We build a small car with a cable-worked parking brake and need the hand lever that goes on the floor between the front seats. We will buy 150,000 a year.

1. The driver lifts the lever to draw the cable. It must draw and hold at least 22 mm of cable within a 60° lift, in steps of 2 mm of cable or less.
2. A hard pull of 400 N at mid grip must put at least 2,500 N into the cable. The lever must hold what that pull leaves, with no lasting set.
3. A 200 N sideways push at mid grip may move it 6 mm at most and must not bend it.
4. The lifting hand's thumb releases it, with 10 to 25 N over at most 8 mm. Cable load must never work it loose.
5. The floor is flat, with two M8 threads 54 mm apart, fore and aft. On the same line, 44 mm ahead of the front thread, is a free 16 mm hole, 20 mm deep.
6. The cable ends in an open hook, 5 mm thick, with a 9 mm bore. Its sheath's axis passes 48 mm behind the rear thread, 34.5 mm to its right and 32.5 mm above the floor, rising 10° rearward. The sheath's end needs a 15 mm hole, with an 8 mm keyhole centred 10 mm above it.
7. Hold a loose wiring loom, up to 20 mm across, and leave a fixed 5 mm hole for a warning switch's screw.
8. Lowered, it must fit in 430 mm length, 240 mm above the floor and 70 mm width. Mass: 1.7 kg at most.
9. It meets damp, road salt from shoes, and -30 to 80 °C.
10. A worn grip must be replaceable without disturbing the metalwork.
11. Aim for €8 a lever. Our maker is a press shop for car parts, without a fine-blanking press.

## Design

**From 400 N to the cable**

I start with the cable pin's distance from the pivot, because stroke and force pull it opposite ways. If the lever latches over about 50°, holding 22 mm of cable needs a radius of 22 / (2 × sin 25°) = 26 mm. With the hand 215 mm along the handle, 2,500 N allows at most 400 × 215 / 2,500 = 34 mm. I put the pin at 30 mm.

The cable's own lever arm is 30 mm in mid swing and falls to 26 mm at the end of the swing. The same pull therefore gives 2,860 N at the least and about 3,300 N at the end. Everything that holds the cable must stand 3,300 N.

The swing is 52° between stops. The last tooth holds at 48.7°, so the driver can still lift 3.3° to unload it.

**A ratchet that pulls itself in**

The release sits in the grip, so the pawl should ride on the arm. A pawl on the floor bracket would need its linkage carried past the pivot. The teeth then stand still, on a sector about the pivot.

A step of 2 mm of cable allows 3.8° per tooth. I take 3°, which is 1.6 mm of cable. A small ratchet of 40 mm radius would have teeth only 2.1 mm apart, loaded with 90 Nm / 0.040 m = 2,250 N. At 75 mm the pitch is 3.9 mm. The 90 Nm, the hand's 86 Nm rounded up, puts about 1,280 N on the tooth. Over 1.6 × 5 mm of flank that is 160 MPa.

The steep faces lean 15°, less than the path on which the nose swings out. The tooth's push then passes about 10 mm from the pawl's pivot, on the side that turns the nose inward. Cable load holds the pawl in without help from the spring.

The first of the 16 teeth catches after 3.7° of lift, or 1.85 mm of cable. Half a degree nearer, its slope would lift the resting nose; 1.5° further on, the first step would be 2.6 mm. Past the last tooth the rim is plain. One more tooth would hold at 51.7° and leave only 0.3° of lift to unload it.

Teeth cut straight into the bracket would save a piece. They would also need a hardenable steel for the whole bracket, which has deep forms, and a furnace large enough for it. The price aim decides this: only a 5 mm C45 sector and a 5 mm C45 pawl are hardened, and the bracket stays a plain pressing. Without fine blanking I can't trust blanked teeth, so the sector is blanked with a plain rim and the teeth are broached. The pawl's nose is made the same way.

**An arm that also houses the release**

A flat bar of 5 × 22 mm would carry the pull. Sideways, though, it has only a ninth of the stiffness of a folded channel 11 mm wide and 22 mm deep, for nearly the same steel. The channel also shelters the pawl and its rod, so I fold the arm to a U from 2.5 mm S355. Where it narrows at the grip, 400 N × 76 mm gives about 65 MPa.

The room between the walls is 6 mm: 5 mm of sector, two 0.4 mm dimples and 0.2 mm of play. Riveting straight through would squeeze the walls onto the sector. Each of the three rivets therefore clamps the walls on a steel bush 6 mm long. The pivot's 11.8 mm bush turns in a 12 mm hole in the fixed sector. The pawl and the cable's hook turn on two equal 8.8 mm bushes, held by equal 6 mm rivets, which saves tooling.

At 400 N on the last tooth the pivot carries about 4.3 kN. Its 8 mm rivet is in double shear at 43 MPa.

**Closing the thrust inside the bracket**

The cable pulls the sector rearward and its sheath pushes the bracket forward with the same force. If one bracket carries both, the floor bolts see only the hand's work. I press it from one sheet: an upright wall, a foot for the bolts and a rear flange for the sheath.

Two pads lift the sector 12 mm off the wall, so the arm's far side can swing between. The pads' trimmed edges are also the arm's two stops.

The thrust lies 16.75 mm from the middle of the wall. At 3,300 N that is 55 Nm on a wall about 64 mm wide, or roughly 255 MPa in 4.5 mm sheet. In 3 mm sheet, whose middle lies 16 mm from the thrust, the same sum gives 550 MPa, above the yield of S355 and of S460MC. So it is 4.5 mm thick. A side flange braces the rear one and splays out, so its bend ends at the wall's edge without a relief slot. Two darts stiffen the foot's bend.

The steel follows from two small spots, the side flange's run-out and the bend to the rear pad. On the last tooth I estimate 390 to 400 MPa there. S355 yields at 355 MPa and would keep a set, if one under 0.001 mm, and the brief allows none. The bracket is therefore pressed from S460MC, which yields at 460 MPa. It costs more and springs back further.

The sector sits on two 8 mm rivets 116 mm apart. The worse one takes about 2.4 kN, or 48 MPa in shear.

**Thumb to pawl**

The pawl's tail ends in a round knob, 36 mm from its pivot. A moulded rod in the channel has a notch over this knob and carries the button at its other end. Pressing 6 mm turns the pawl 9.5° and lifts its nose about 2.5 mm clear of the teeth. A wire link would need bent ends and its own guides. The 5.4 mm thick PA6-GF30 rod is guided by the walls.

The return spring has 1.1 mm wire and eight active coils. It gives about 13 N at rest and 19 N pressed. It stands on a bought 8 × 14 × 1 shim ring at the arm's end.

The polypropylene grip is pushed over the arm. Five crush ribs take up the play, and two tongues snap into windows in the walls. The acetal button snaps onto the rod's barbs and stops on the grip's bulkhead.

**Making and joining it**

At 150,000 a year, press tools and moulds pay. The bracket's holes are pierced after forming, so they stay true. The arm comes from a progressive die that folds it at the last station. Rivets and bushes are cold headed, and the bushes are ground to length.

Bracket: zinc plated. Arm: black electrocoat. Sector and pawl: phosphated, then greased. The harness clip is PA6 and snaps into the foot; its peg reaches 9.5 mm into the floor's free hole. Its loop holds the loom fore and aft, since one laid across would run into the bracket's wall.

Rod and pawl go into the arm first, then the pawl rivet. The sector and pivot rivet follow, then the cable's bush and pin. A light press stroke swells each of these shanks, and the head is formed orbitally; a full press stroke could swell the bush until it seizes. The sector is then riveted to the bracket. Clip, grip, ring, spring and button come last, with the pawl's nose held down while the button snaps on.

**Check against the brief**

- Lift: met, 52° of 60°. Cable held: met, 24.7 mm for 22 mm. Step: met, against 2 mm, with 1.85 mm to the first tooth and 1.6 mm at most from tooth to tooth.
- Cable force: 2,860 N at the worst angle before friction; the friction is to be tested.
- No lasting set at 400 N: met by estimate, with 390 to 400 MPa at the bracket's two worst spots against a yield of 460 MPa. Whether the tight bends form in S460MC without cracks has to be tried. Their inside radius is 4 mm, and only 0.5 mm at the darts' edges, under the 4.5 mm usually advised for this sheet, and must grow if they crack.
- Side push: estimated 4.6 mm of 6 mm, with 340 MPa at the pivot's edge. That is close to yield and to be tested, after a closer stress sum.
- Release: travel met, 6 mm of 8 mm. The spring gives 13 to 19 N once the hand has lifted the load off the tooth; friction is to be tested. Cable load draws the pawl in, as worked out above.
- Floor and cable: met, with bolt holes 54 mm apart and the sheath's hole 48 mm behind, 34.5 mm to the right and 32.5 mm up. Loom: met, 20 mm in a 24 mm loop, running fore and aft beside the bracket's wall. The switch has its 5 mm hole; its body is to be checked in the car.
- Size lowered: met, about 380 mm long, 209 mm high and 64 mm wide, within 430, 240 and 70 mm. Mass: met, 1.5 kg of 1.7 kg.
- Salt, damp and temperature: to be tested. First the rivets, the blackened spring and the bare shim ring need a coating against salt, and the grip an impact-modified PP, as plain PP is brittle at -30 °C.
- Grip: to be tested. The button is wrenched off and the old grip slit; no rivet is drilled if the rod's barbs survive. Their shoulders are square and may shear, so the snap must be redrawn to let go.
- Price: not costed; pieces, finishes and assembly have to be priced against the €8.

Three margins are thin. Sheet, dimples and paint can take the 0.2 mm side play of single levers outside 0.1 to 0.3 mm; their tolerances must be set so that no arm binds. With all play against it, I estimate only 0.8 mm between the released nose and the teeth. The arm's tail passes 1.4 mm above the floor, so the floor must be flat there.

Next:

1. Press trial brackets and settle their steel. This holds up the release.
2. Try the release from the last tooth. This holds it up too.

design.py (build123d, millimetres) builds the pieces and their assembly, and ends with product, the parts list, where each made piece names the folder of its shop programs. Its other words: bodies: what moves as one, the first standing still; joins: how the copies of a body hold; joints: a tree, each at 0 in the pose drawn; holds_by: the pair that keeps a setting, or hand, or load; stops: copies that meet at the end of a range; couples: gears, screws, belts and cables; followers: pushed along until they touch; springs: their two ends; order: each copy with the way it comes from, and how far; show: about six seconds of the product at work; stands: false if it is held, hung or bolted down; mounted: what a wall, door or bench holds; set: formed after fitting; part_of: the larger machine; yearly: how many are made in a year; spec: the ratings, loads, sizes and flows of such a product.

FILE: design.py
"""Parking brake lever: a folded arm, ratchet sector and pawl on a pressed floor bracket."""
from math import atan2, cos, degrees, hypot, radians, sin, tan

from build123d import *


# Bracket and sector are drawn about the main pivot: x away from the car's floor, y to the rear, z to the near side.
# The lever's pieces are drawn about it too: x along the handle, y toward the arm's back.
PIVOT_HEIGHT = 289.5
HANDLE_ANGLE = -76
SWING = 52  # ends past the last tooth, so that it can be unloaded and released
PLAY = 0.3  # running fits
DRAFT = 0.6  # of the moulds' cores
SLOPE = tan(radians(DRAFT))


def polar(radius, angle):
    return radius * cos(radians(angle)), radius * sin(radians(angle))


def turned(point, angle):
    return polar(hypot(*point[:2]), degrees(atan2(point[1], point[0])) + angle)


def between(a, b, share):
    return a[0] + (b[0] - a[0]) * share, a[1] + (b[1] - a[1]) * share


# Solid rivets, drawn as set: hole, head (across, high), set head (across, high)
SECTOR_RIVET = (8, (22, 2.5), (13, 3))
PIVOT_RIVET = (8, (16, 3), (11.5, 1.5))
ARM_RIVET = (6, (15, 2.5), (9, 1.5))
RIVET_EDGE, RIVET_NECK, RIVET_PIP = 0.5, 0.2, (3, 0.3)
RIVET_PLAY = 0.2  # in the holes, before setting
# Each rivet of the arm clamps both walls on a bush; sector, pawl and the hooked eye of the car's cable turn on these
# A light press stroke fills their holes and their heads are then formed orbitally, so the bushes keep their size
PIVOT_BORE, PAWL_BORE, BUSH_PLAY = 12, 9, 0.2

# Sector
PLATE_T = 5
SECTOR_RIVETS = [(5.5, -59), (35.5, 53)]
TIP_R, ROOT_R, TOOTH_ROUND = 75, 72, 0.4
TEETH, TOOTH_PITCH, FIRST_TOOTH = 16, 3, -72  # degrees; the first slope just clears the resting nose
FACE_LEAN = 15  # the steep face leans 15 degrees from the radius, less than the nose's path, so load draws the pawl in
END_TOOTH = -77.5
SECTOR_BACK = [(70, -11, 1), (47.5, 2.5, 16), (48.5, 96, 13), (-13.5, 3.5, 13), (-7.5, -72.5, 1)]

# Arm
ARM_T, ARM_BEND_R = 2.5, 2.5
DIMPLES = [(-7, 11), (10.5, 13), (14, -4.5), (28.5, 16), (60.5, 70)]
DIMPLE_D, DIMPLE_H, SIDE_PLAY = 3.5, 0.4, 0.2
ARM_GAP = PLATE_T + 2 * DIMPLE_H + SIDE_PLAY
ARM_W = ARM_GAP + 2 * ARM_T
ARM_BACK, ARM_START, ARM_END = 80, 50, 274
ARM_BELLY = 59.5  # lower edge at the handle's end
CATCH_X, CATCH_Y, CATCH_L, CATCH_W, CATCH_H = 264, 68.5, 8, 5, 1.3  # the grip's tongues, which snap into a window in each wall
# A wall's outline; its top and low edges meet the bracket's pads at the ends of the swing
TOP_EDGE = [(50, 62, 5), (-3, 28.5, 8)]
LOW_EDGE = [(50, 15.5, 10), (93, 20, 12)]
TAIL = [(-42.5, -40, 12.5), (-22, -52, 12.5)]
THROAT = 139
ARM_SIDE = [(ARM_START, 73.5, 1.8), (44.5, 72, 2.5), *TOP_EDGE, (-21, -6, 60), *TAIL, *LOW_EDGE, (107, 41, 40),
            (THROAT, ARM_BELLY - (ARM_END - THROAT) * SLOPE, 40), (ARM_END, ARM_BELLY, 1.5)]
ARM_WINDOW = [(CATCH_X + dx, CATCH_Y + side * (CATCH_W / 2 + PLAY), 0.5) for dx, side in ((PLAY, -1), (PLAY, 1), (-CATCH_L, 1), (-CATCH_L, -1))]
TAIL_BEND, TAIL_ANGLE = -34, 7
CABLE_PIN, PAWL_PIN = (-17.5, -24.5), (91.5, 31.5)
ARM_HOLES = [((0, 0), PIVOT_RIVET[0]), (PAWL_PIN, ARM_RIVET[0]), (CABLE_PIN, ARM_RIVET[0])]

# Grip. Rows: place along the handle, underside, half width at the top and below, radius of the finger side
GRIP_TOP, GRIP_EDGE, GRIP_NOSE_EDGE, GRIP_CROWN = 84, 1.5, 1, 0.4
GRIP_BODY = [(100, 54, 13.5, 11, 8), (162, 54, 13.5, 11.5, 8), (224, 54.5, 12.5, 12.5, 5), (286, 55, 12.5, 12.5, 4)]
GRIP_SWELL = [GRIP_BODY[-1], *[(x, under, *GRIP_BODY[-1][2:]) for x, under in ((293, 52.5), (300, 50.5), (305, 50.5), (311, 53))]]
GRIP_MOUTH = [(107.5, 90), (107.5, 82, 1), (150, 59, 1), (150.5, 57, 1), (168, 50), (168, 40)]
GRIP_NOSE = [(284, 90), (299, 72, 30), (313, 44)]
BORE_TOP, BORE_HALF, BORE_LOW_HALF, BORE_R = 81, 9, 8, 1.5  # at the arm's end
RIBS, RIB_W, RIB_ANGLE, RIB_START, RIB_RAMP = (63, 74), 3, 90, 175, (15, 5)  # two pointed ribs on each side and one on top
CRUSH = 0.4  # the ribs stand so much closer than the arm is wide and high
TONGUE_ROOT, TONGUE_T = (CATCH_X - 36, BORE_HALF + 1), 2  # the tongues point to the nose, so a pull on the grip drives them home
BULKHEAD_T = 3
SWELL_CORE, SWELL_RIB = [(287, 58), (298, 54, 5), (312, 53.8), (312, 58)], 2  # the swell is cored out under the button

# Button and spring; a steel ring on the arm's end seats the spring, and the grip's bulkhead centres both
BUTTON_AXIS, BUTTON_H, BUTTON_W, BUTTON_R, BUTTON_WALL = 68.5, 22.5, 18, 3, 1.5
BUTTON_TRAVEL, BUTTON_PLAY, BUTTON_DRAFT = 6, 0.5, 1
BUTTON_BACK, BUTTON_FACE, BUTTON_SLANT, BUTTON_EDGE = ARM_END + BULKHEAD_T + BUTTON_TRAVEL, 311.5, 11, 2
JAW_END, JAW_D, BUTTON_FLOOR = 288, 9, 308.5  # a slit boss inside the spring snaps over the rod's barbs
SEAT_BORE, SEAT_D, SEAT_T, SEAT_PLAY = 8, 14, 1, 0.4  # shim ring DIN 988
SPRING_D, SPRING_WIRE, SPRING_COILS, SPRING_FREE = 13, 1.1, 8, 45  # 13 N at rest, 19 N pressed
SPRING_SEAT = ARM_END + SEAT_T
SPRING_L = BUTTON_FLOOR - SPRING_SEAT

# Pawl and release rod; both fill the arm's channel, which keeps them in line
KNOB, KNOB_D, NECK_W = (PAWL_PIN[0] + BUTTON_TRAVEL / 2, 67.5), 8, 6  # the pawl's tail, which sits in the rod's notch
NECK = [(KNOB[0] + side * NECK_W / 2, *at) for side, at in ((1, (58, 20)), (1, KNOB[1:]), (-1, KNOB[1:]), (-1, (58, 20)))]
NOSE = (ROOT_R - 0.5, 1.5)
PAWL_SIDE = [(*NOSE, 0.5), (84.5, -2, 3.5), (103.5, 30, 13), *NECK, (78.5, 32, 14), (82.5, 15, 12), (79.5, 7.8, 2.5), (75.8, 5.6, 1)]
ROD_T, ROD_H, ROD_WALL, ROD_TOP, ROD_HEAD_L = ARM_GAP - 2 * PLAY, 8, 2, 75.5, 17
STEM_START, STEM_H = ARM_END - 4, 4
BARB_AT, BARB_L, BARB_H = 292, 4, 0.8

# Bracket; the sizes are those of its near face
BRACKET_T, BRACKET_R = 4.5, 4
PAD_Z, WALL_Z, PAD_SLOPE, PAD_CORNER_R = -PLATE_T / 2, -14.5, 50, 9
PADS = [(-22.5, -33, -1), (12, 0, 1)]  # the corner at the foot of each slope, and the way the pad runs
FOOT_X, FOOT_R, FOOT_Z = -57.5, 11, -45.5  # the foot stands below the tail's swing
FRONT_Y, FOOT_END = -71.5, 57
SIDE_AT, SIDE_ANGLE = (-55, 66.5), 60  # the side flange splays, so that its bend runs out at the wall's edge, close to the rear flange, and needs no relief
FLANGE_AT, FLANGE_ANGLE, FLANGE_CORNER_R, FLANGE_TOP = (-25, 84), -10, 6, 15
DARTS, DART_TIP, DART_L, DART_R, DART_BLEND, DART_ANGLE = (48, -55.5), -28, 36, 3.5, 0.5, 10
FORM_X, FORM_Y, FORM_Z, FORM_TOP = 70, 105, 65, 25  # how far the form runs from the pivot, past the trimmed rim
STOP_PLAY = 0.1  # degrees
DOWN_STOP = [turned(between(*LOW_EDGE, share), HANDLE_ANGLE - STOP_PLAY) for share in (0.35, 0.12)]
UP_STOP = [turned(between(*TOP_EDGE, share), HANDLE_ANGLE + SWING + STOP_PLAY) for share in (0.72, 0.42)]
# The rim, seen from the near side, from the rear and from the floor
BRACKET_PLAN = [(-60, FRONT_Y), (14, FRONT_Y, 8), (*DOWN_STOP[0], 2), (*DOWN_STOP[1], 2), (8, -39, 6), (8, -10, 10), (17, 10, 10), (17, 28.5, 4),
                (*UP_STOP[0], 2), (*UP_STOP[1], 2), (48, 65, 12), (24, 65, 8), (20, 78, 8), (8, 87), (-56, 98),
                (-44, 71, 30), (-44, FOOT_END, 6), (-60, FOOT_END)]
BRACKET_END = [(-60, -60), (60, -60), (60, -2), (12, -2, 3), (3, FLANGE_TOP, 14), (-36, FLANGE_TOP, 4), (-41, -2.5, 9), (-60, -2.5)]
BRACKET_SIDE = [(-80, 20), (-80, FOOT_Z), (47, FOOT_Z, 6), (53, -34, 6), (70, -26), (100, -26), (100, 20)]
WINDOW, WINDOW_W = [(-22, -3), (-9, 17.5)], 24
SWITCH_HOLE, SWITCH_HOLE_D = (5, 52), 5  # for the screw of a warning switch
SHEATH_Z, SHEATH_D, KEY_D, KEY_AT = 0, 15, 8, 10  # seat of the cable sheath's end fitting, with 3 of flat all round
BOLTS, BOLT_Z, BOLT_HOLE = (36, -18), -34.5, 9  # clearance holes for the car's M8 floor bolts
CLIP_Y, CLIP_HOLE = -62, 8

# Harness clip, drawn from the foot's upper face
CLIP_W, PEG_T, CLIP_WALL = 6, 4, 2
LOOP_AT, LOOP_R, LOOP_MOUTH = 21, 14, 12
CLIP_BASE = 14
BARB_X = -BRACKET_T - PLAY
# The peg's outside is round like its hole; two slits free its wings
PEG = [(-2.5, 0), (-2.5, 3.8), (BARB_X, 3.8), (BARB_X, 4.5), (-8.5, 4.1, 8), (-14, 2, 1.7), (-14, 0)]
PEG_STEM, PEG_SLIT = 2, [(0, 1), (-11.5, 1, 0.4), (-11.5, 1.9, 0.4), (-7, 3), (0, 2.5)]


def outline(corners):
    """A face through corners (x, y) or (x, y, radius)."""
    with BuildSketch() as sketch:
        with BuildLine():
            FilletPolyline(*[c[:2] for c in corners], radius=[c[2] if len(c) > 2 else 0 for c in corners], close=True)
        make_face()
    return sketch.sketch


def across(x):
    """The plane across the handle at x; its own axes are the piece's y and z."""
    return Plane.YZ.offset(x)


def bracket_form(depth):
    """A block whose top is the pressed sheet's near face (depth 0) or far face (depth BRACKET_T)."""
    wall, inner, outer = WALL_Z - depth, BRACKET_R + depth, BRACKET_R + BRACKET_T - depth
    shift = depth * tan(radians(PAD_SLOPE / 2))
    side, flange = [Axis(Vector(at) + Vector(polar(depth, angle + 90)), polar(1, angle)) for at, angle in ((SIDE_AT, SIDE_ANGLE), (FLANGE_AT, FLANGE_ANGLE))]
    start, corner, end = [tuple(p)[:2] for p in (side.intersect(Plane.YZ.offset(-FORM_X)), side.intersect(flange), flange.intersect(Plane.YZ.offset(FORM_X)))]
    with BuildPart() as form:
        with Locations((0, 0, wall)):
            Box(2 * FORM_X, 2 * FORM_Y, FORM_Z + wall, align=(Align.CENTER, Align.CENTER, Align.MAX))
        # the sector's two pads
        for x, y, way in PADS:
            with BuildPart(mode=Mode.PRIVATE) as pad:
                with BuildSketch(Plane.XY.offset(wall)):
                    with Locations((x + shift + FORM_X, y + way * (shift + FORM_X))):
                        Rectangle(2 * FORM_X, 2 * FORM_X)
                extrude(amount=PAD_Z - WALL_Z, taper=90 - PAD_SLOPE)
                fillet(pad.edges().group_by(Axis.Z)[1], PAD_CORNER_R - depth)
                fillet(pad.edges().group_by(Axis.Z)[-1], outer)
            add(pad.part)
        # the side and rear flanges
        with BuildSketch(Plane.XY.offset(wall)):
            add(outline([start, (*corner, FLANGE_CORNER_R + depth), end, (FORM_X, FORM_Y), (-FORM_X, FORM_Y)]))
        extrude(amount=FORM_TOP - wall)
        Box(2 * FORM_X, 2 * FORM_Y, 2 * FORM_Z, mode=Mode.INTERSECT)
        roots = form.faces().sort_by_distance((0, 0, wall))[0].edges() + form.faces().sort_by_distance(flange.position)[0].edges()
        fillet({e for e in roots if abs(e.center().X) < FORM_X - 1 and e.center().Y > 1 - FORM_Y and e.center().Z < PAD_Z + 1}, inner)
        # the foot, and the darts across its bend
        with BuildSketch(Plane.XZ.offset(-FOOT_END - 1 - depth)):
            add(outline([(-FORM_X, -FORM_Z), (FOOT_X + depth, -FORM_Z), (FOOT_X + depth, wall, FOOT_R - depth), (DART_TIP, wall), (DART_TIP, FORM_TOP), (-FORM_X, FORM_TOP)]))
        extrude(amount=2 * FORM_Y, mode=Mode.SUBTRACT)
        for y in DARTS:
            with Locations(Location((DART_TIP, y, WALL_Z), (0, -DART_ANGLE, 0)) * Pos(1 - DART_L / 2, 0, DART_R)):
                Cylinder(DART_R + depth, DART_L, rotation=(0, 90, 0), mode=Mode.SUBTRACT)
            fillet(form.faces().sort_by_distance((FOOT_X + FOOT_R, y, WALL_Z))[0].edges(), DART_BLEND + BRACKET_T - depth)
    return form.part


def make_bracket():
    with BuildPart() as bracket:
        add(bracket_form(0))
        add(bracket_form(BRACKET_T), mode=Mode.SUBTRACT)
        for plane, rim in ((Plane.XY, BRACKET_PLAN), (Plane.XZ, BRACKET_END), (Plane.YZ, BRACKET_SIDE)):
            with BuildSketch(plane):
                add(outline(rim))
            extrude(amount=FORM_Y, both=True, mode=Mode.INTERSECT)
        with BuildSketch():
            SlotCenterPoint(between(*WINDOW, 0.5), WINDOW[1], WINDOW_W)
            with Locations(SECTOR_RIVETS):
                Circle(SECTOR_RIVET[0] / 2)
            with Locations(SWITCH_HOLE):
                Circle(SWITCH_HOLE_D / 2)
        extrude(amount=-FORM_TOP, mode=Mode.SUBTRACT)
        with BuildSketch(across(FOOT_X)):
            with Locations([(y, BOLT_Z) for y in BOLTS]):
                Circle(BOLT_HOLE / 2)
            with Locations((CLIP_Y, BOLT_Z)):
                Circle(CLIP_HOLE / 2)
        extrude(amount=BRACKET_T, mode=Mode.SUBTRACT)
        with BuildSketch(Plane((*FLANGE_AT, SHEATH_Z), x_dir=polar(1, FLANGE_ANGLE), z_dir=polar(1, FLANGE_ANGLE - 90))):
            Circle(SHEATH_D / 2)
            with Locations((KEY_AT, 0)):
                Circle(KEY_D / 2)
        extrude(amount=2 * BRACKET_T, both=True, mode=Mode.SUBTRACT)
    return bracket.part


def make_sector():
    face = degrees((TIP_R - ROOT_R) * tan(radians(FACE_LEAN)) / ROOT_R)
    tips = [FIRST_TOOTH + k * TOOTH_PITCH for k in range(TEETH)]
    rim = [polar(TIP_R, END_TOOTH), polar(ROOT_R, END_TOOTH + face), polar(ROOT_R, FIRST_TOOTH - TOOTH_PITCH + face)]
    rim += [corner for tip in tips for corner in (polar(TIP_R, tip), polar(ROOT_R, tip + face))]
    rim.append(polar(ROOT_R, tips[-1] + 2 * TOOTH_PITCH + face))  # plain to the end of the swing
    with BuildPart() as sector:
        with BuildSketch():
            add(outline([(*polar(ROOT_R + 1, END_TOOTH - 2), 2), *[(*corner, TOOTH_ROUND) for corner in rim], *SECTOR_BACK]))
            Circle(PIVOT_BORE / 2, mode=Mode.SUBTRACT)
            with Locations(SECTOR_RIVETS):
                Circle(SECTOR_RIVET[0] / 2, mode=Mode.SUBTRACT)
        extrude(amount=PLATE_T / 2, both=True)
    return sector.part


def make_arm():
    inside, outside, tail = ARM_GAP / 2, ARM_W / 2, Vector(polar(25, 180 + TAIL_ANGLE))
    kink = ARM_T * tan(radians(TAIL_ANGLE / 2))
    with BuildPart() as arm:
        with BuildSketch(across(-50)):
            add(outline([(ARM_BACK, 0), (ARM_BACK, outside, ARM_BEND_R + ARM_T), (TAIL_BEND - kink, outside, ARM_BEND_R + ARM_T),
                         (TAIL_BEND + tail.X, outside + tail.Y), (TAIL_BEND + tail.X, inside + tail.Y), (TAIL_BEND, inside, ARM_BEND_R),
                         (ARM_BACK - ARM_T, inside, ARM_BEND_R), (ARM_BACK - ARM_T, 0)]))
        extrude(amount=ARM_END + 60)
        with BuildSketch():
            add(outline([(ARM_START, ARM_BACK + 5), *ARM_SIDE, (ARM_END, ARM_BACK + 5)]))
            add(outline(ARM_WINDOW), mode=Mode.SUBTRACT)
        extrude(amount=ARM_W, mode=Mode.INTERSECT)
        for face, mode in ((inside, Mode.ADD), (outside, Mode.SUBTRACT)):
            with Locations([(x, y, face - DIMPLE_H / 2) for x, y in DIMPLES]):
                Cone(DIMPLE_D / 2, DIMPLE_D / 2 + DIMPLE_H, DIMPLE_H, mode=mode)
        mirror(about=Plane.XY)
        for place, d in ARM_HOLES:
            with Locations(place):
                Hole(d / 2)
    return arm.part


def make_pawl():
    with BuildPart() as pawl:
        with BuildSketch():
            add(outline(PAWL_SIDE))
            with Locations(KNOB):
                Circle(KNOB_D / 2)
            with Locations(PAWL_PIN):
                Circle(PAWL_BORE / 2, mode=Mode.SUBTRACT)
        extrude(amount=PLATE_T / 2, both=True)
    return pawl.part


def make_rod():
    low, notch, tip = BUTTON_AXIS - ROD_H / 2, (KNOB_D + PLAY) / 2, BUTTON_FLOOR - PLAY
    rear, front, roof = KNOB[0] - ROD_HEAD_L / 2, KNOB[0] + ROD_HEAD_L / 2, KNOB[1] + KNOB_D / 2 + PLAY
    stem = [(STEM_START - ROD_H, ROD_H / 2, 3), (STEM_START, STEM_H / 2, 3), (BARB_AT, STEM_H / 2), (BARB_AT, STEM_H / 2 + BARB_H),
            (BARB_AT + 1, STEM_H / 2 + BARB_H), (BARB_AT + BARB_L, STEM_H / 2), (tip, STEM_H / 3, 1)]
    with BuildPart() as rod:
        with BuildSketch():
            add(outline([(rear, low, 1.5), (KNOB[0] - notch, low, 1), (KNOB[0] - notch, roof, 3), (KNOB[0] + notch, roof, 3), (KNOB[0] + notch, low, 1),
                         *[(x, BUTTON_AXIS - y, *r) for x, y, *r in stem], *[(x, BUTTON_AXIS + y, *r) for x, y, *r in reversed(stem)],
                         (front + ROD_H, low + ROD_H, 5), (KNOB[0] + notch, ROD_TOP, 5), (rear, ROD_TOP, 5)]))
        extrude(amount=ROD_T / 2)
        with BuildSketch(Plane.XY.offset(ROD_WALL / 2)):
            SlotCenterPoint(((front + stem[0][0]) / 2, BUTTON_AXIS), (stem[0][0], BUTTON_AXIS), ROD_H - 2 * ROD_WALL)
        extrude(amount=ROD_T, mode=Mode.SUBTRACT)
        with Locations((stem[0][0], BUTTON_AXIS, STEM_H / 2)):
            Box(ARM_END, 2 * ROD_H, ROD_T, align=(Align.MIN, Align.CENTER, Align.MIN), mode=Mode.SUBTRACT)
        mirror(about=Plane.XY)
    return rod.part


def rivet(sizes, grip, tail):
    """The head bears on z = 0. As set, the shank fills its holes; with a tail's length, this is the rivet before setting."""
    hole, (head_d, head_h), (set_d, set_h) = sizes
    half = [(0, head_h - RIVET_PIP[1]), (RIVET_PIP[0] / 2, head_h), (head_d / 2, head_h, 2 * RIVET_EDGE), (head_d / 2, 0)]
    if tail:
        shank = (hole - RIVET_PLAY) / 2
        half += [(shank, 0, RIVET_NECK), (shank, -grip - tail, RIVET_EDGE), (0, -grip - tail)]
    else:
        half += [(hole / 2, 0), (hole / 2, -grip), (set_d / 2, -grip), (set_d / 2, -grip - set_h, 2 * RIVET_EDGE), (0, -grip - set_h)]
    with BuildPart() as pin:
        with BuildSketch(Plane.XZ):
            add(outline(half))
        revolve(axis=Axis.Z)
    return pin.part


def make_sector_rivet(tail=0):
    return rivet(SECTOR_RIVET, PLATE_T + BRACKET_T, tail)


def make_pivot_rivet(tail=0):
    return rivet(PIVOT_RIVET, ARM_W, tail)


def make_arm_rivet(tail=0):
    return rivet(ARM_RIVET, ARM_W, tail)


def ring(outside, bore, length):
    with BuildPart() as tube:
        with BuildSketch():
            Circle(outside / 2)
            Circle(bore / 2, mode=Mode.SUBTRACT)
        extrude(amount=length)
    return tube.part


def make_pivot_bush():
    return ring(PIVOT_BORE - BUSH_PLAY, PIVOT_RIVET[0], ARM_GAP)


def make_arm_bush():
    return ring(PAWL_BORE - BUSH_PLAY, ARM_RIVET[0], ARM_GAP)


def make_spring_seat():
    return ring(SEAT_D, SEAT_BORE, SEAT_T)


def make_spring():
    return ring(SPRING_D, SPRING_D - 2 * SPRING_WIRE, SPRING_L)


def grip_body():
    """The grip's outside, between its slanted mouth and nose."""
    with BuildPart() as body:
        for rows in (GRIP_BODY, GRIP_SWELL):
            for x, under, top_half, low_half, radius in rows:
                with BuildSketch(across(x)):
                    add(outline([(GRIP_TOP + GRIP_CROWN, 0), (GRIP_TOP, top_half, GRIP_EDGE), (under, low_half, radius),
                                 (under - GRIP_CROWN, 0), (under, -low_half, radius), (GRIP_TOP, -top_half, GRIP_EDGE)]))
            loft()
        with BuildSketch():
            add(outline(GRIP_MOUTH + GRIP_NOSE[::-1]))
        extrude(amount=20, both=True, mode=Mode.INTERSECT)
        nose = [edge for face in body.faces() if face.normal_at().X > 0.6 for edge in face.edges()]
        fillet([edge for edge in nose if nose.count(edge) == 1], GRIP_NOSE_EDGE)
    return body.part

def tongue_prisms(corners):
    """A shape (x, z) on both sides of the arm, as wide as the grip's tongues."""
    with BuildPart() as prisms:
        with BuildSketch(Plane.XZ.offset(-CATCH_Y)):
            add(outline(corners))
            mirror(about=Plane.XZ)
        extrude(amount=CATCH_W / 2, both=True)
    return prisms.part


def grip_rib():
    """A crush rib whose crest lies along x and faces -y; a ramp leads onto it."""
    with BuildPart() as rib:
        for x, lead in ((ARM_END, 0), (RIB_START, 0), (RIB_START - RIB_RAMP[0], RIB_RAMP[1])):
            half = RIB_W / 2 - (ARM_END - x) * SLOPE
            eave = lead + half / tan(radians(RIB_ANGLE / 2))
            with BuildSketch(across(x)):
                add(outline([(lead, 0), (eave, half), (BORE_HALF, half), (BORE_HALF, -half), (eave, -half)]))
        loft(ruled=True)
    return rib.part

def grip_bore():
    """The room for the arm, which lies on the floor between the ribs."""
    tip, crest = ARM_W / 2 - CATCH_H, (ARM_W - CRUSH) / 2
    with BuildPart() as bore:
        for x in (ARM_END, GRIP_BODY[0][0]):
            d = (ARM_END - x) * SLOPE
            half = [(BORE_TOP + d, BORE_HALF + d, BORE_R), (RIBS[0], BORE_HALF + d), (ARM_BELLY - d, BORE_LOW_HALF + d, BORE_R)]
            with BuildSketch(across(x)):
                add(outline(half + [(y, -z, *r) for y, z, *r in reversed(half)]))
        loft()
        with Locations((0, ARM_BACK - CRUSH), *[Location((0, y, side * crest), (side * 90, 0, 0)) for y in RIBS for side in (1, -1)]):
            add(grip_rib(), mode=Mode.SUBTRACT)
        add(tongue_prisms([TONGUE_ROOT, (CATCH_X, tip), (ARM_END, tip), (ARM_END, TONGUE_ROOT[1])]), mode=Mode.SUBTRACT)
    return bore.part


def grip_pocket():
    """The room for the button, for the spring and its seat, and behind the tongues."""
    with BuildPart() as pocket:
        with BuildSketch(across(ARM_END + BULKHEAD_T)):
            with Locations((BUTTON_AXIS, 0)):
                RectangleRounded(BUTTON_H + 2 * BUTTON_PLAY, BUTTON_W + 2 * BUTTON_PLAY, BUTTON_R + BUTTON_PLAY)
        extrude(amount=40, taper=-DRAFT)
        with BuildSketch(across(ARM_END)):
            with Locations((BUTTON_AXIS, 0)):
                Circle((SEAT_D + SEAT_PLAY) / 2)
        extrude(amount=BULKHEAD_T)
        tip, end = ARM_W / 2 - CATCH_H, ARM_END + BULKHEAD_T
        x, z = between(TONGUE_ROOT, (CATCH_X, tip), 0.55)
        add(tongue_prisms([(x, BORE_HALF + PLAY), (x, z + TONGUE_T), (CATCH_X, tip + TONGUE_T), (CATCH_X, tip), (end, tip), (end, BORE_HALF + BUTTON_PLAY)]))
        with BuildSketch(Plane.XY.offset(SWELL_RIB / 2), Plane.XY.offset(-BORE_HALF)):
            add(outline(SWELL_CORE))
        extrude(amount=BORE_HALF - SWELL_RIB / 2, dir=(0, 0, 1))
    return pocket.part


def make_grip():
    with BuildPart() as grip:
        add(grip_body())
        add(grip_bore(), mode=Mode.SUBTRACT)
        add(grip_pocket(), mode=Mode.SUBTRACT)
    return grip.part


def button_cap(inset):
    """The button's outside (inset 0) or its hollow (inset BUTTON_WALL)."""
    with BuildPart() as cap:
        with BuildSketch(across(BUTTON_BACK)):
            with Locations((BUTTON_AXIS, 0)):
                RectangleRounded(BUTTON_H - 2 * inset, BUTTON_W - 2 * inset, BUTTON_R - inset * 0.75)
        extrude(amount=40, taper=BUTTON_DRAFT)
        split(bisect_by=Plane((BUTTON_FACE - inset, BUTTON_AXIS), z_dir=polar(1, BUTTON_SLANT)), keep=Keep.BOTTOM)
        fillet(cap.faces().sort_by(Axis.X)[-1].edges(), BUTTON_EDGE - inset / 2)
    return cap.part


def button_hollow():
    """The hollow, less the spring's floor and the slit boss."""
    with BuildPart() as hollow:
        add(button_cap(BUTTON_WALL))
        with Locations((BUTTON_FLOOR, BUTTON_AXIS)):
            Box(BUTTON_W, SEAT_D, BUTTON_W, align=(Align.MIN, Align.CENTER, Align.CENTER), mode=Mode.SUBTRACT)
        with BuildSketch(across(JAW_END)):
            with Locations((BUTTON_AXIS, 0)):
                Circle(JAW_D / 2)
                Rectangle(STEM_H + PLAY, JAW_D, mode=Mode.SUBTRACT)
        extrude(amount=BUTTON_FLOOR - JAW_END, taper=-DRAFT, mode=Mode.SUBTRACT)
    return hollow.part


def button_window():
    """The room for the rod's barbs, through the far side of the skirt and across the boss."""
    with BuildPart() as window:
        with BuildSketch(Plane.XY.offset(JAW_D / 2 + 1)):
            with Locations((BARB_AT, BUTTON_AXIS)):
                Rectangle(BARB_L + PLAY, STEM_H + 2 * BARB_H + PLAY, align=(Align.MIN, Align.CENTER))
        extrude(amount=-3 * BUTTON_W, taper=-DRAFT)
    return window.part


def make_button():
    with BuildPart() as button:
        add(button_cap(0))
        add(button_hollow(), mode=Mode.SUBTRACT)
        add(button_window(), mode=Mode.SUBTRACT)
    return button.part


def make_clip():
    with BuildPart() as clip:
        with BuildSketch():
            add(outline(PEG))
        revolve(axis=Axis.X)
        with BuildSketch():
            Rectangle(2 * LOOP_AT, CLIP_BASE)
            add(outline(PEG_SLIT) + mirror(outline(PEG_SLIT), Plane.XZ, mode=Mode.PRIVATE), mode=Mode.SUBTRACT)
        extrude(amount=PEG_T / 2, both=True, mode=Mode.INTERSECT)
        Box(-2 * PEG[0][0], PEG_STEM, PEG_T)
        with BuildSketch():
            with Locations((LOOP_AT, 0)):
                Circle(LOOP_R)
            Rectangle(CLIP_WALL, CLIP_BASE, align=(Align.MIN, Align.CENTER))
            Rectangle(LOOP_AT, 1.5 * CLIP_WALL, align=(Align.MIN, Align.CENTER))
            with Locations((LOOP_AT, 0)):
                Circle(LOOP_R - CLIP_WALL, mode=Mode.SUBTRACT)
                Rectangle(LOOP_R, LOOP_MOUTH, align=(Align.MIN, Align.CENTER), mode=Mode.SUBTRACT)
        extrude(amount=CLIP_W / 2, both=True)
    return clip.part


FRAME = Pos(0, 0, PIVOT_HEIGHT) * Rot(90, 0, 0)
LEVER = FRAME * Rot(0, 0, HANDLE_ANGLE)

if __name__ == "__main__":
    sector_rivet, arm_rivet, arm_bush = make_sector_rivet(), make_arm_rivet(), make_arm_bush()
    assembly = Compound(children=[
        FRAME * make_bracket(),  # Bracket-1
        FRAME * make_sector(),  # Sector-1
        *[FRAME * Pos(x, y, PLATE_T / 2) * sector_rivet for x, y in SECTOR_RIVETS],  # Sector rivet
        FRAME * Pos(FOOT_X + BRACKET_T, CLIP_Y, BOLT_Z) * Rot(90, 0, 0) * make_clip(),  # Harness clip-1
        LEVER * make_arm(),  # Arm-1
        LEVER * Pos(0, 0, -ARM_W / 2) * Rot(180, 0, 0) * make_pivot_rivet(),  # Pivot rivet-1
        LEVER * Pos(*CABLE_PIN, ARM_W / 2) * arm_rivet,  # Cable pin-1
        LEVER * Pos(*PAWL_PIN, -ARM_W / 2) * Rot(180, 0, 0) * arm_rivet,  # Pawl rivet-1
        LEVER * Pos(0, 0, -ARM_GAP / 2) * make_pivot_bush(),  # Pivot bush-1
        *[LEVER * Pos(x, y, -ARM_GAP / 2) * arm_bush for x, y in (PAWL_PIN, CABLE_PIN)],  # Arm bush
        LEVER * make_pawl(),  # Pawl-1
        LEVER * make_rod(),  # Release rod-1
        LEVER * make_grip(),  # Grip-1
        LEVER * Pos(ARM_END, BUTTON_AXIS) * Rot(0, 90, 0) * make_spring_seat(),  # Spring seat-1
        LEVER * Pos(SPRING_SEAT, BUTTON_AXIS) * Rot(0, 90, 0) * make_spring(),  # Return spring-1
        LEVER * make_button(),  # Button-1
    ])


def on_lever(x, y):
    return list((LEVER * Pos(x, y)).position)


NEAR, FAR = [0, -1, 0], [0, 1, 0]
HAND, HAND_N, CABLE_N = (215, 55), 400, 3000
FORWARD, ABOVE, REARWARD, BELOW = ([cos(radians(HANDLE_ANGLE + a)), 0, sin(radians(HANDLE_ANGLE + a))] for a in (0, 90, 180, 270))
PAWL_LIFT = 2 * degrees(atan2(BUTTON_TRAVEL / 2, KNOB[1] - PAWL_PIN[1]))

product = {
    "name": "Parking brake lever",
    "yearly": 150000,
    "pieces": {
        "Bracket": {"folder": "bracket", "material": "steel S460MC", "finish": "#969490 zinc steel"},
        "Sector": {"folder": "sector", "material": "steel C45", "finish": "#5c5b54 phosphated steel"},
        "Sector rivet": {"folder": "sector_rivet", "material": "cold-heading steel C10C", "finish": "#5e4c48 phosphated steel", "set": True},
        "Harness clip": {"folder": "harness_clip", "material": "PA6", "finish": "black plastic"},
        "Arm": {"folder": "arm", "material": "structural steel S355", "finish": "black paint"},
        "Pivot rivet": {"folder": "pivot_rivet", "material": "cold-heading steel C10C", "finish": "#5c5b54 phosphated steel", "set": True},
        "Cable pin": {"folder": "arm_rivet", "material": "cold-heading steel C10C", "finish": "copper", "set": True},
        "Pawl rivet": {"folder": "arm_rivet", "material": "cold-heading steel C10C", "finish": "copper", "set": True},
        "Pivot bush": {"folder": "pivot_bush", "material": "cold-heading steel C10C", "finish": "#5c5b54 phosphated steel"},
        "Arm bush": {"folder": "arm_bush", "material": "cold-heading steel C10C", "finish": "#5c5b54 phosphated steel"},
        "Pawl": {"folder": "pawl", "material": "steel C45", "finish": "#5c5b54 phosphated steel"},
        "Release rod": {"folder": "release_rod", "material": "PA6-GF30", "finish": "black plastic"},
        "Grip": {"folder": "grip", "material": "PP", "finish": "#303032 plastic"},
        "Spring seat": {"bought": "shim ring 8 x 14 x 1, steel, DIN 988", "material": "steel strip, cold rolled", "finish": "steel", "grams": 0.8},
        "Return spring": {"folder": "return_spring", "material": "spring steel", "finish": "blackened steel"},
        "Button": {"folder": "button", "material": "acetal (POM)", "finish": "black plastic"},
    },
    "bodies": {
        "frame": ["Bracket-1", "Sector-1", "Sector rivet-1", "Sector rivet-2", "Harness clip-1"],
        "arm": ["Arm-1", "Pivot rivet-1", "Cable pin-1", "Pawl rivet-1", "Pivot bush-1", "Arm bush-1", "Arm bush-2", "Grip-1", "Spring seat-1", "Return spring-1"],
        "pawl": ["Pawl-1"],
        "rod": ["Release rod-1", "Button-1"],
    },
    "joins": [
        ["Sector rivet-1", "Bracket-1", "stake"], ["Sector rivet-2", "Bracket-1", "stake"],
        ["Pivot rivet-1", "Arm-1", "stake"], ["Cable pin-1", "Arm-1", "stake"], ["Pawl rivet-1", "Arm-1", "stake"],
        ["Grip-1", "Arm-1", "press"], ["Grip-1", "Arm-1", "snap"], ["Button-1", "Release rod-1", "snap"], ["Harness clip-1", "Bracket-1", "snap"],
    ],
    "joints": [
        {"name": "lift", "type": "hinge", "on": "frame", "moves": "arm", "at": on_lever(0, 0), "axis": NEAR, "range": [0, SWING], "holds_by": ["Pawl-1", "Sector-1"]},
        {"name": "pawl", "type": "hinge", "on": "arm", "moves": "pawl", "at": on_lever(*PAWL_PIN), "axis": NEAR, "range": [0, PAWL_LIFT]},
        {"name": "button", "type": "slide", "on": "arm", "moves": "rod", "at": on_lever(BUTTON_FLOOR, BUTTON_AXIS), "axis": REARWARD, "range": [0, BUTTON_TRAVEL]},
    ],
    # The knob in the rod's notch ties button and pawl both ways; its short arc is taken as a fixed ratio
    "couples": [{"follows": "button", "drive": "pawl", "ratio": BUTTON_TRAVEL / PAWL_LIFT, "between": ["Release rod-1", "Pawl-1"]}],
    "followers": [{"joint": "pawl", "between": ["Pawl-1", "Sector-1"], "toward": -1}],
    "stops": [
        {"joint": "lift", "at": 0, "between": ["Arm-1", "Bracket-1"]},
        {"joint": "lift", "at": SWING, "between": ["Arm-1", "Bracket-1"]},
        {"joint": "button", "at": 0, "between": ["Pawl-1", "Sector-1"]},  # through the rod
        {"joint": "button", "at": BUTTON_TRAVEL, "between": ["Button-1", "Grip-1"]},
    ],
    "springs": [{"copy": "Return spring-1", "from": ["arm", on_lever(SPRING_SEAT, BUTTON_AXIS)], "to": ["rod", on_lever(BUTTON_FLOOR, BUTTON_AXIS)]}],
    "order": [
        {"group": "pawl", "steps": [{"put": ["Pawl-1"]}, {"put": ["Arm bush-1"], "from": NEAR, "travel": 10}]},
        {"group": "sector", "steps": [{"put": ["Sector-1"]}, {"put": ["Pivot bush-1"], "from": NEAR, "travel": 10}]},
        {"put": ["Arm-1"]},
        {"put": ["Release rod-1"], "from": BELOW, "travel": 70},
        {"put": ["@pawl"], "from": BELOW, "travel": 70},
        {"put": ["Pawl rivet-1"], "from": FAR, "travel": 25},
        {"put": ["@sector"], "from": REARWARD, "travel": 140},
        {"put": ["Pivot rivet-1"], "from": FAR, "travel": 25},
        {"put": ["Arm bush-2"], "from": REARWARD, "travel": 40},
        {"put": ["Cable pin-1"], "from": NEAR, "travel": 25},
        {"put": ["Bracket-1"], "from": FAR, "travel": 40},
        {"put": ["Sector rivet-1", "Sector rivet-2"], "from": NEAR, "travel": 25},
        {"put": ["Harness clip-1"], "from": [1, 0, 0], "travel": 20},
        {"put": ["Grip-1"], "from": FORWARD, "travel": 210},
        {"put": ["Spring seat-1"], "from": FORWARD, "travel": 45},
        {"put": ["Return spring-1"], "from": FORWARD, "travel": 45},
        {"put": ["Button-1"], "from": FORWARD, "travel": 40},  # with the pawl's nose held down
    ],
    "show": [
        {"move": {"lift": 34.5}, "seconds": 2.4},
        {"move": {"lift": 33.7}, "seconds": 0.6},
        {"move": {"lift": 34.5, "pawl": PAWL_LIFT}, "seconds": 1},
        {"move": {"lift": 0, "pawl": PAWL_LIFT}, "seconds": 1.8},
        {"move": {"pawl": 0}, "seconds": 0.6},
    ],
    # The hardest pull of a hand, the cable's tension that it leaves on the latched lever, and the sheath's thrust against it
    "spec": {"grams": 1500, "loads": [{"on": "Grip-1", "newtons": HAND_N, "way": ABOVE, "at": on_lever(*HAND)},
                                      {"on": "Arm bush-2", "newtons": CABLE_N, "way": [0, 0, 1], "at": on_lever(*CABLE_PIN)},
                                      {"on": "Bracket-1", "newtons": CABLE_N, "way": [0, 0, -1], "at": list((FRAME * Pos(*FLANGE_AT, SHEATH_Z)).position)}]},
    "stands": False,
    "mounted": ["Bracket-1"],  # its foot is bolted to the flat floor
    "part_of": "car",
}
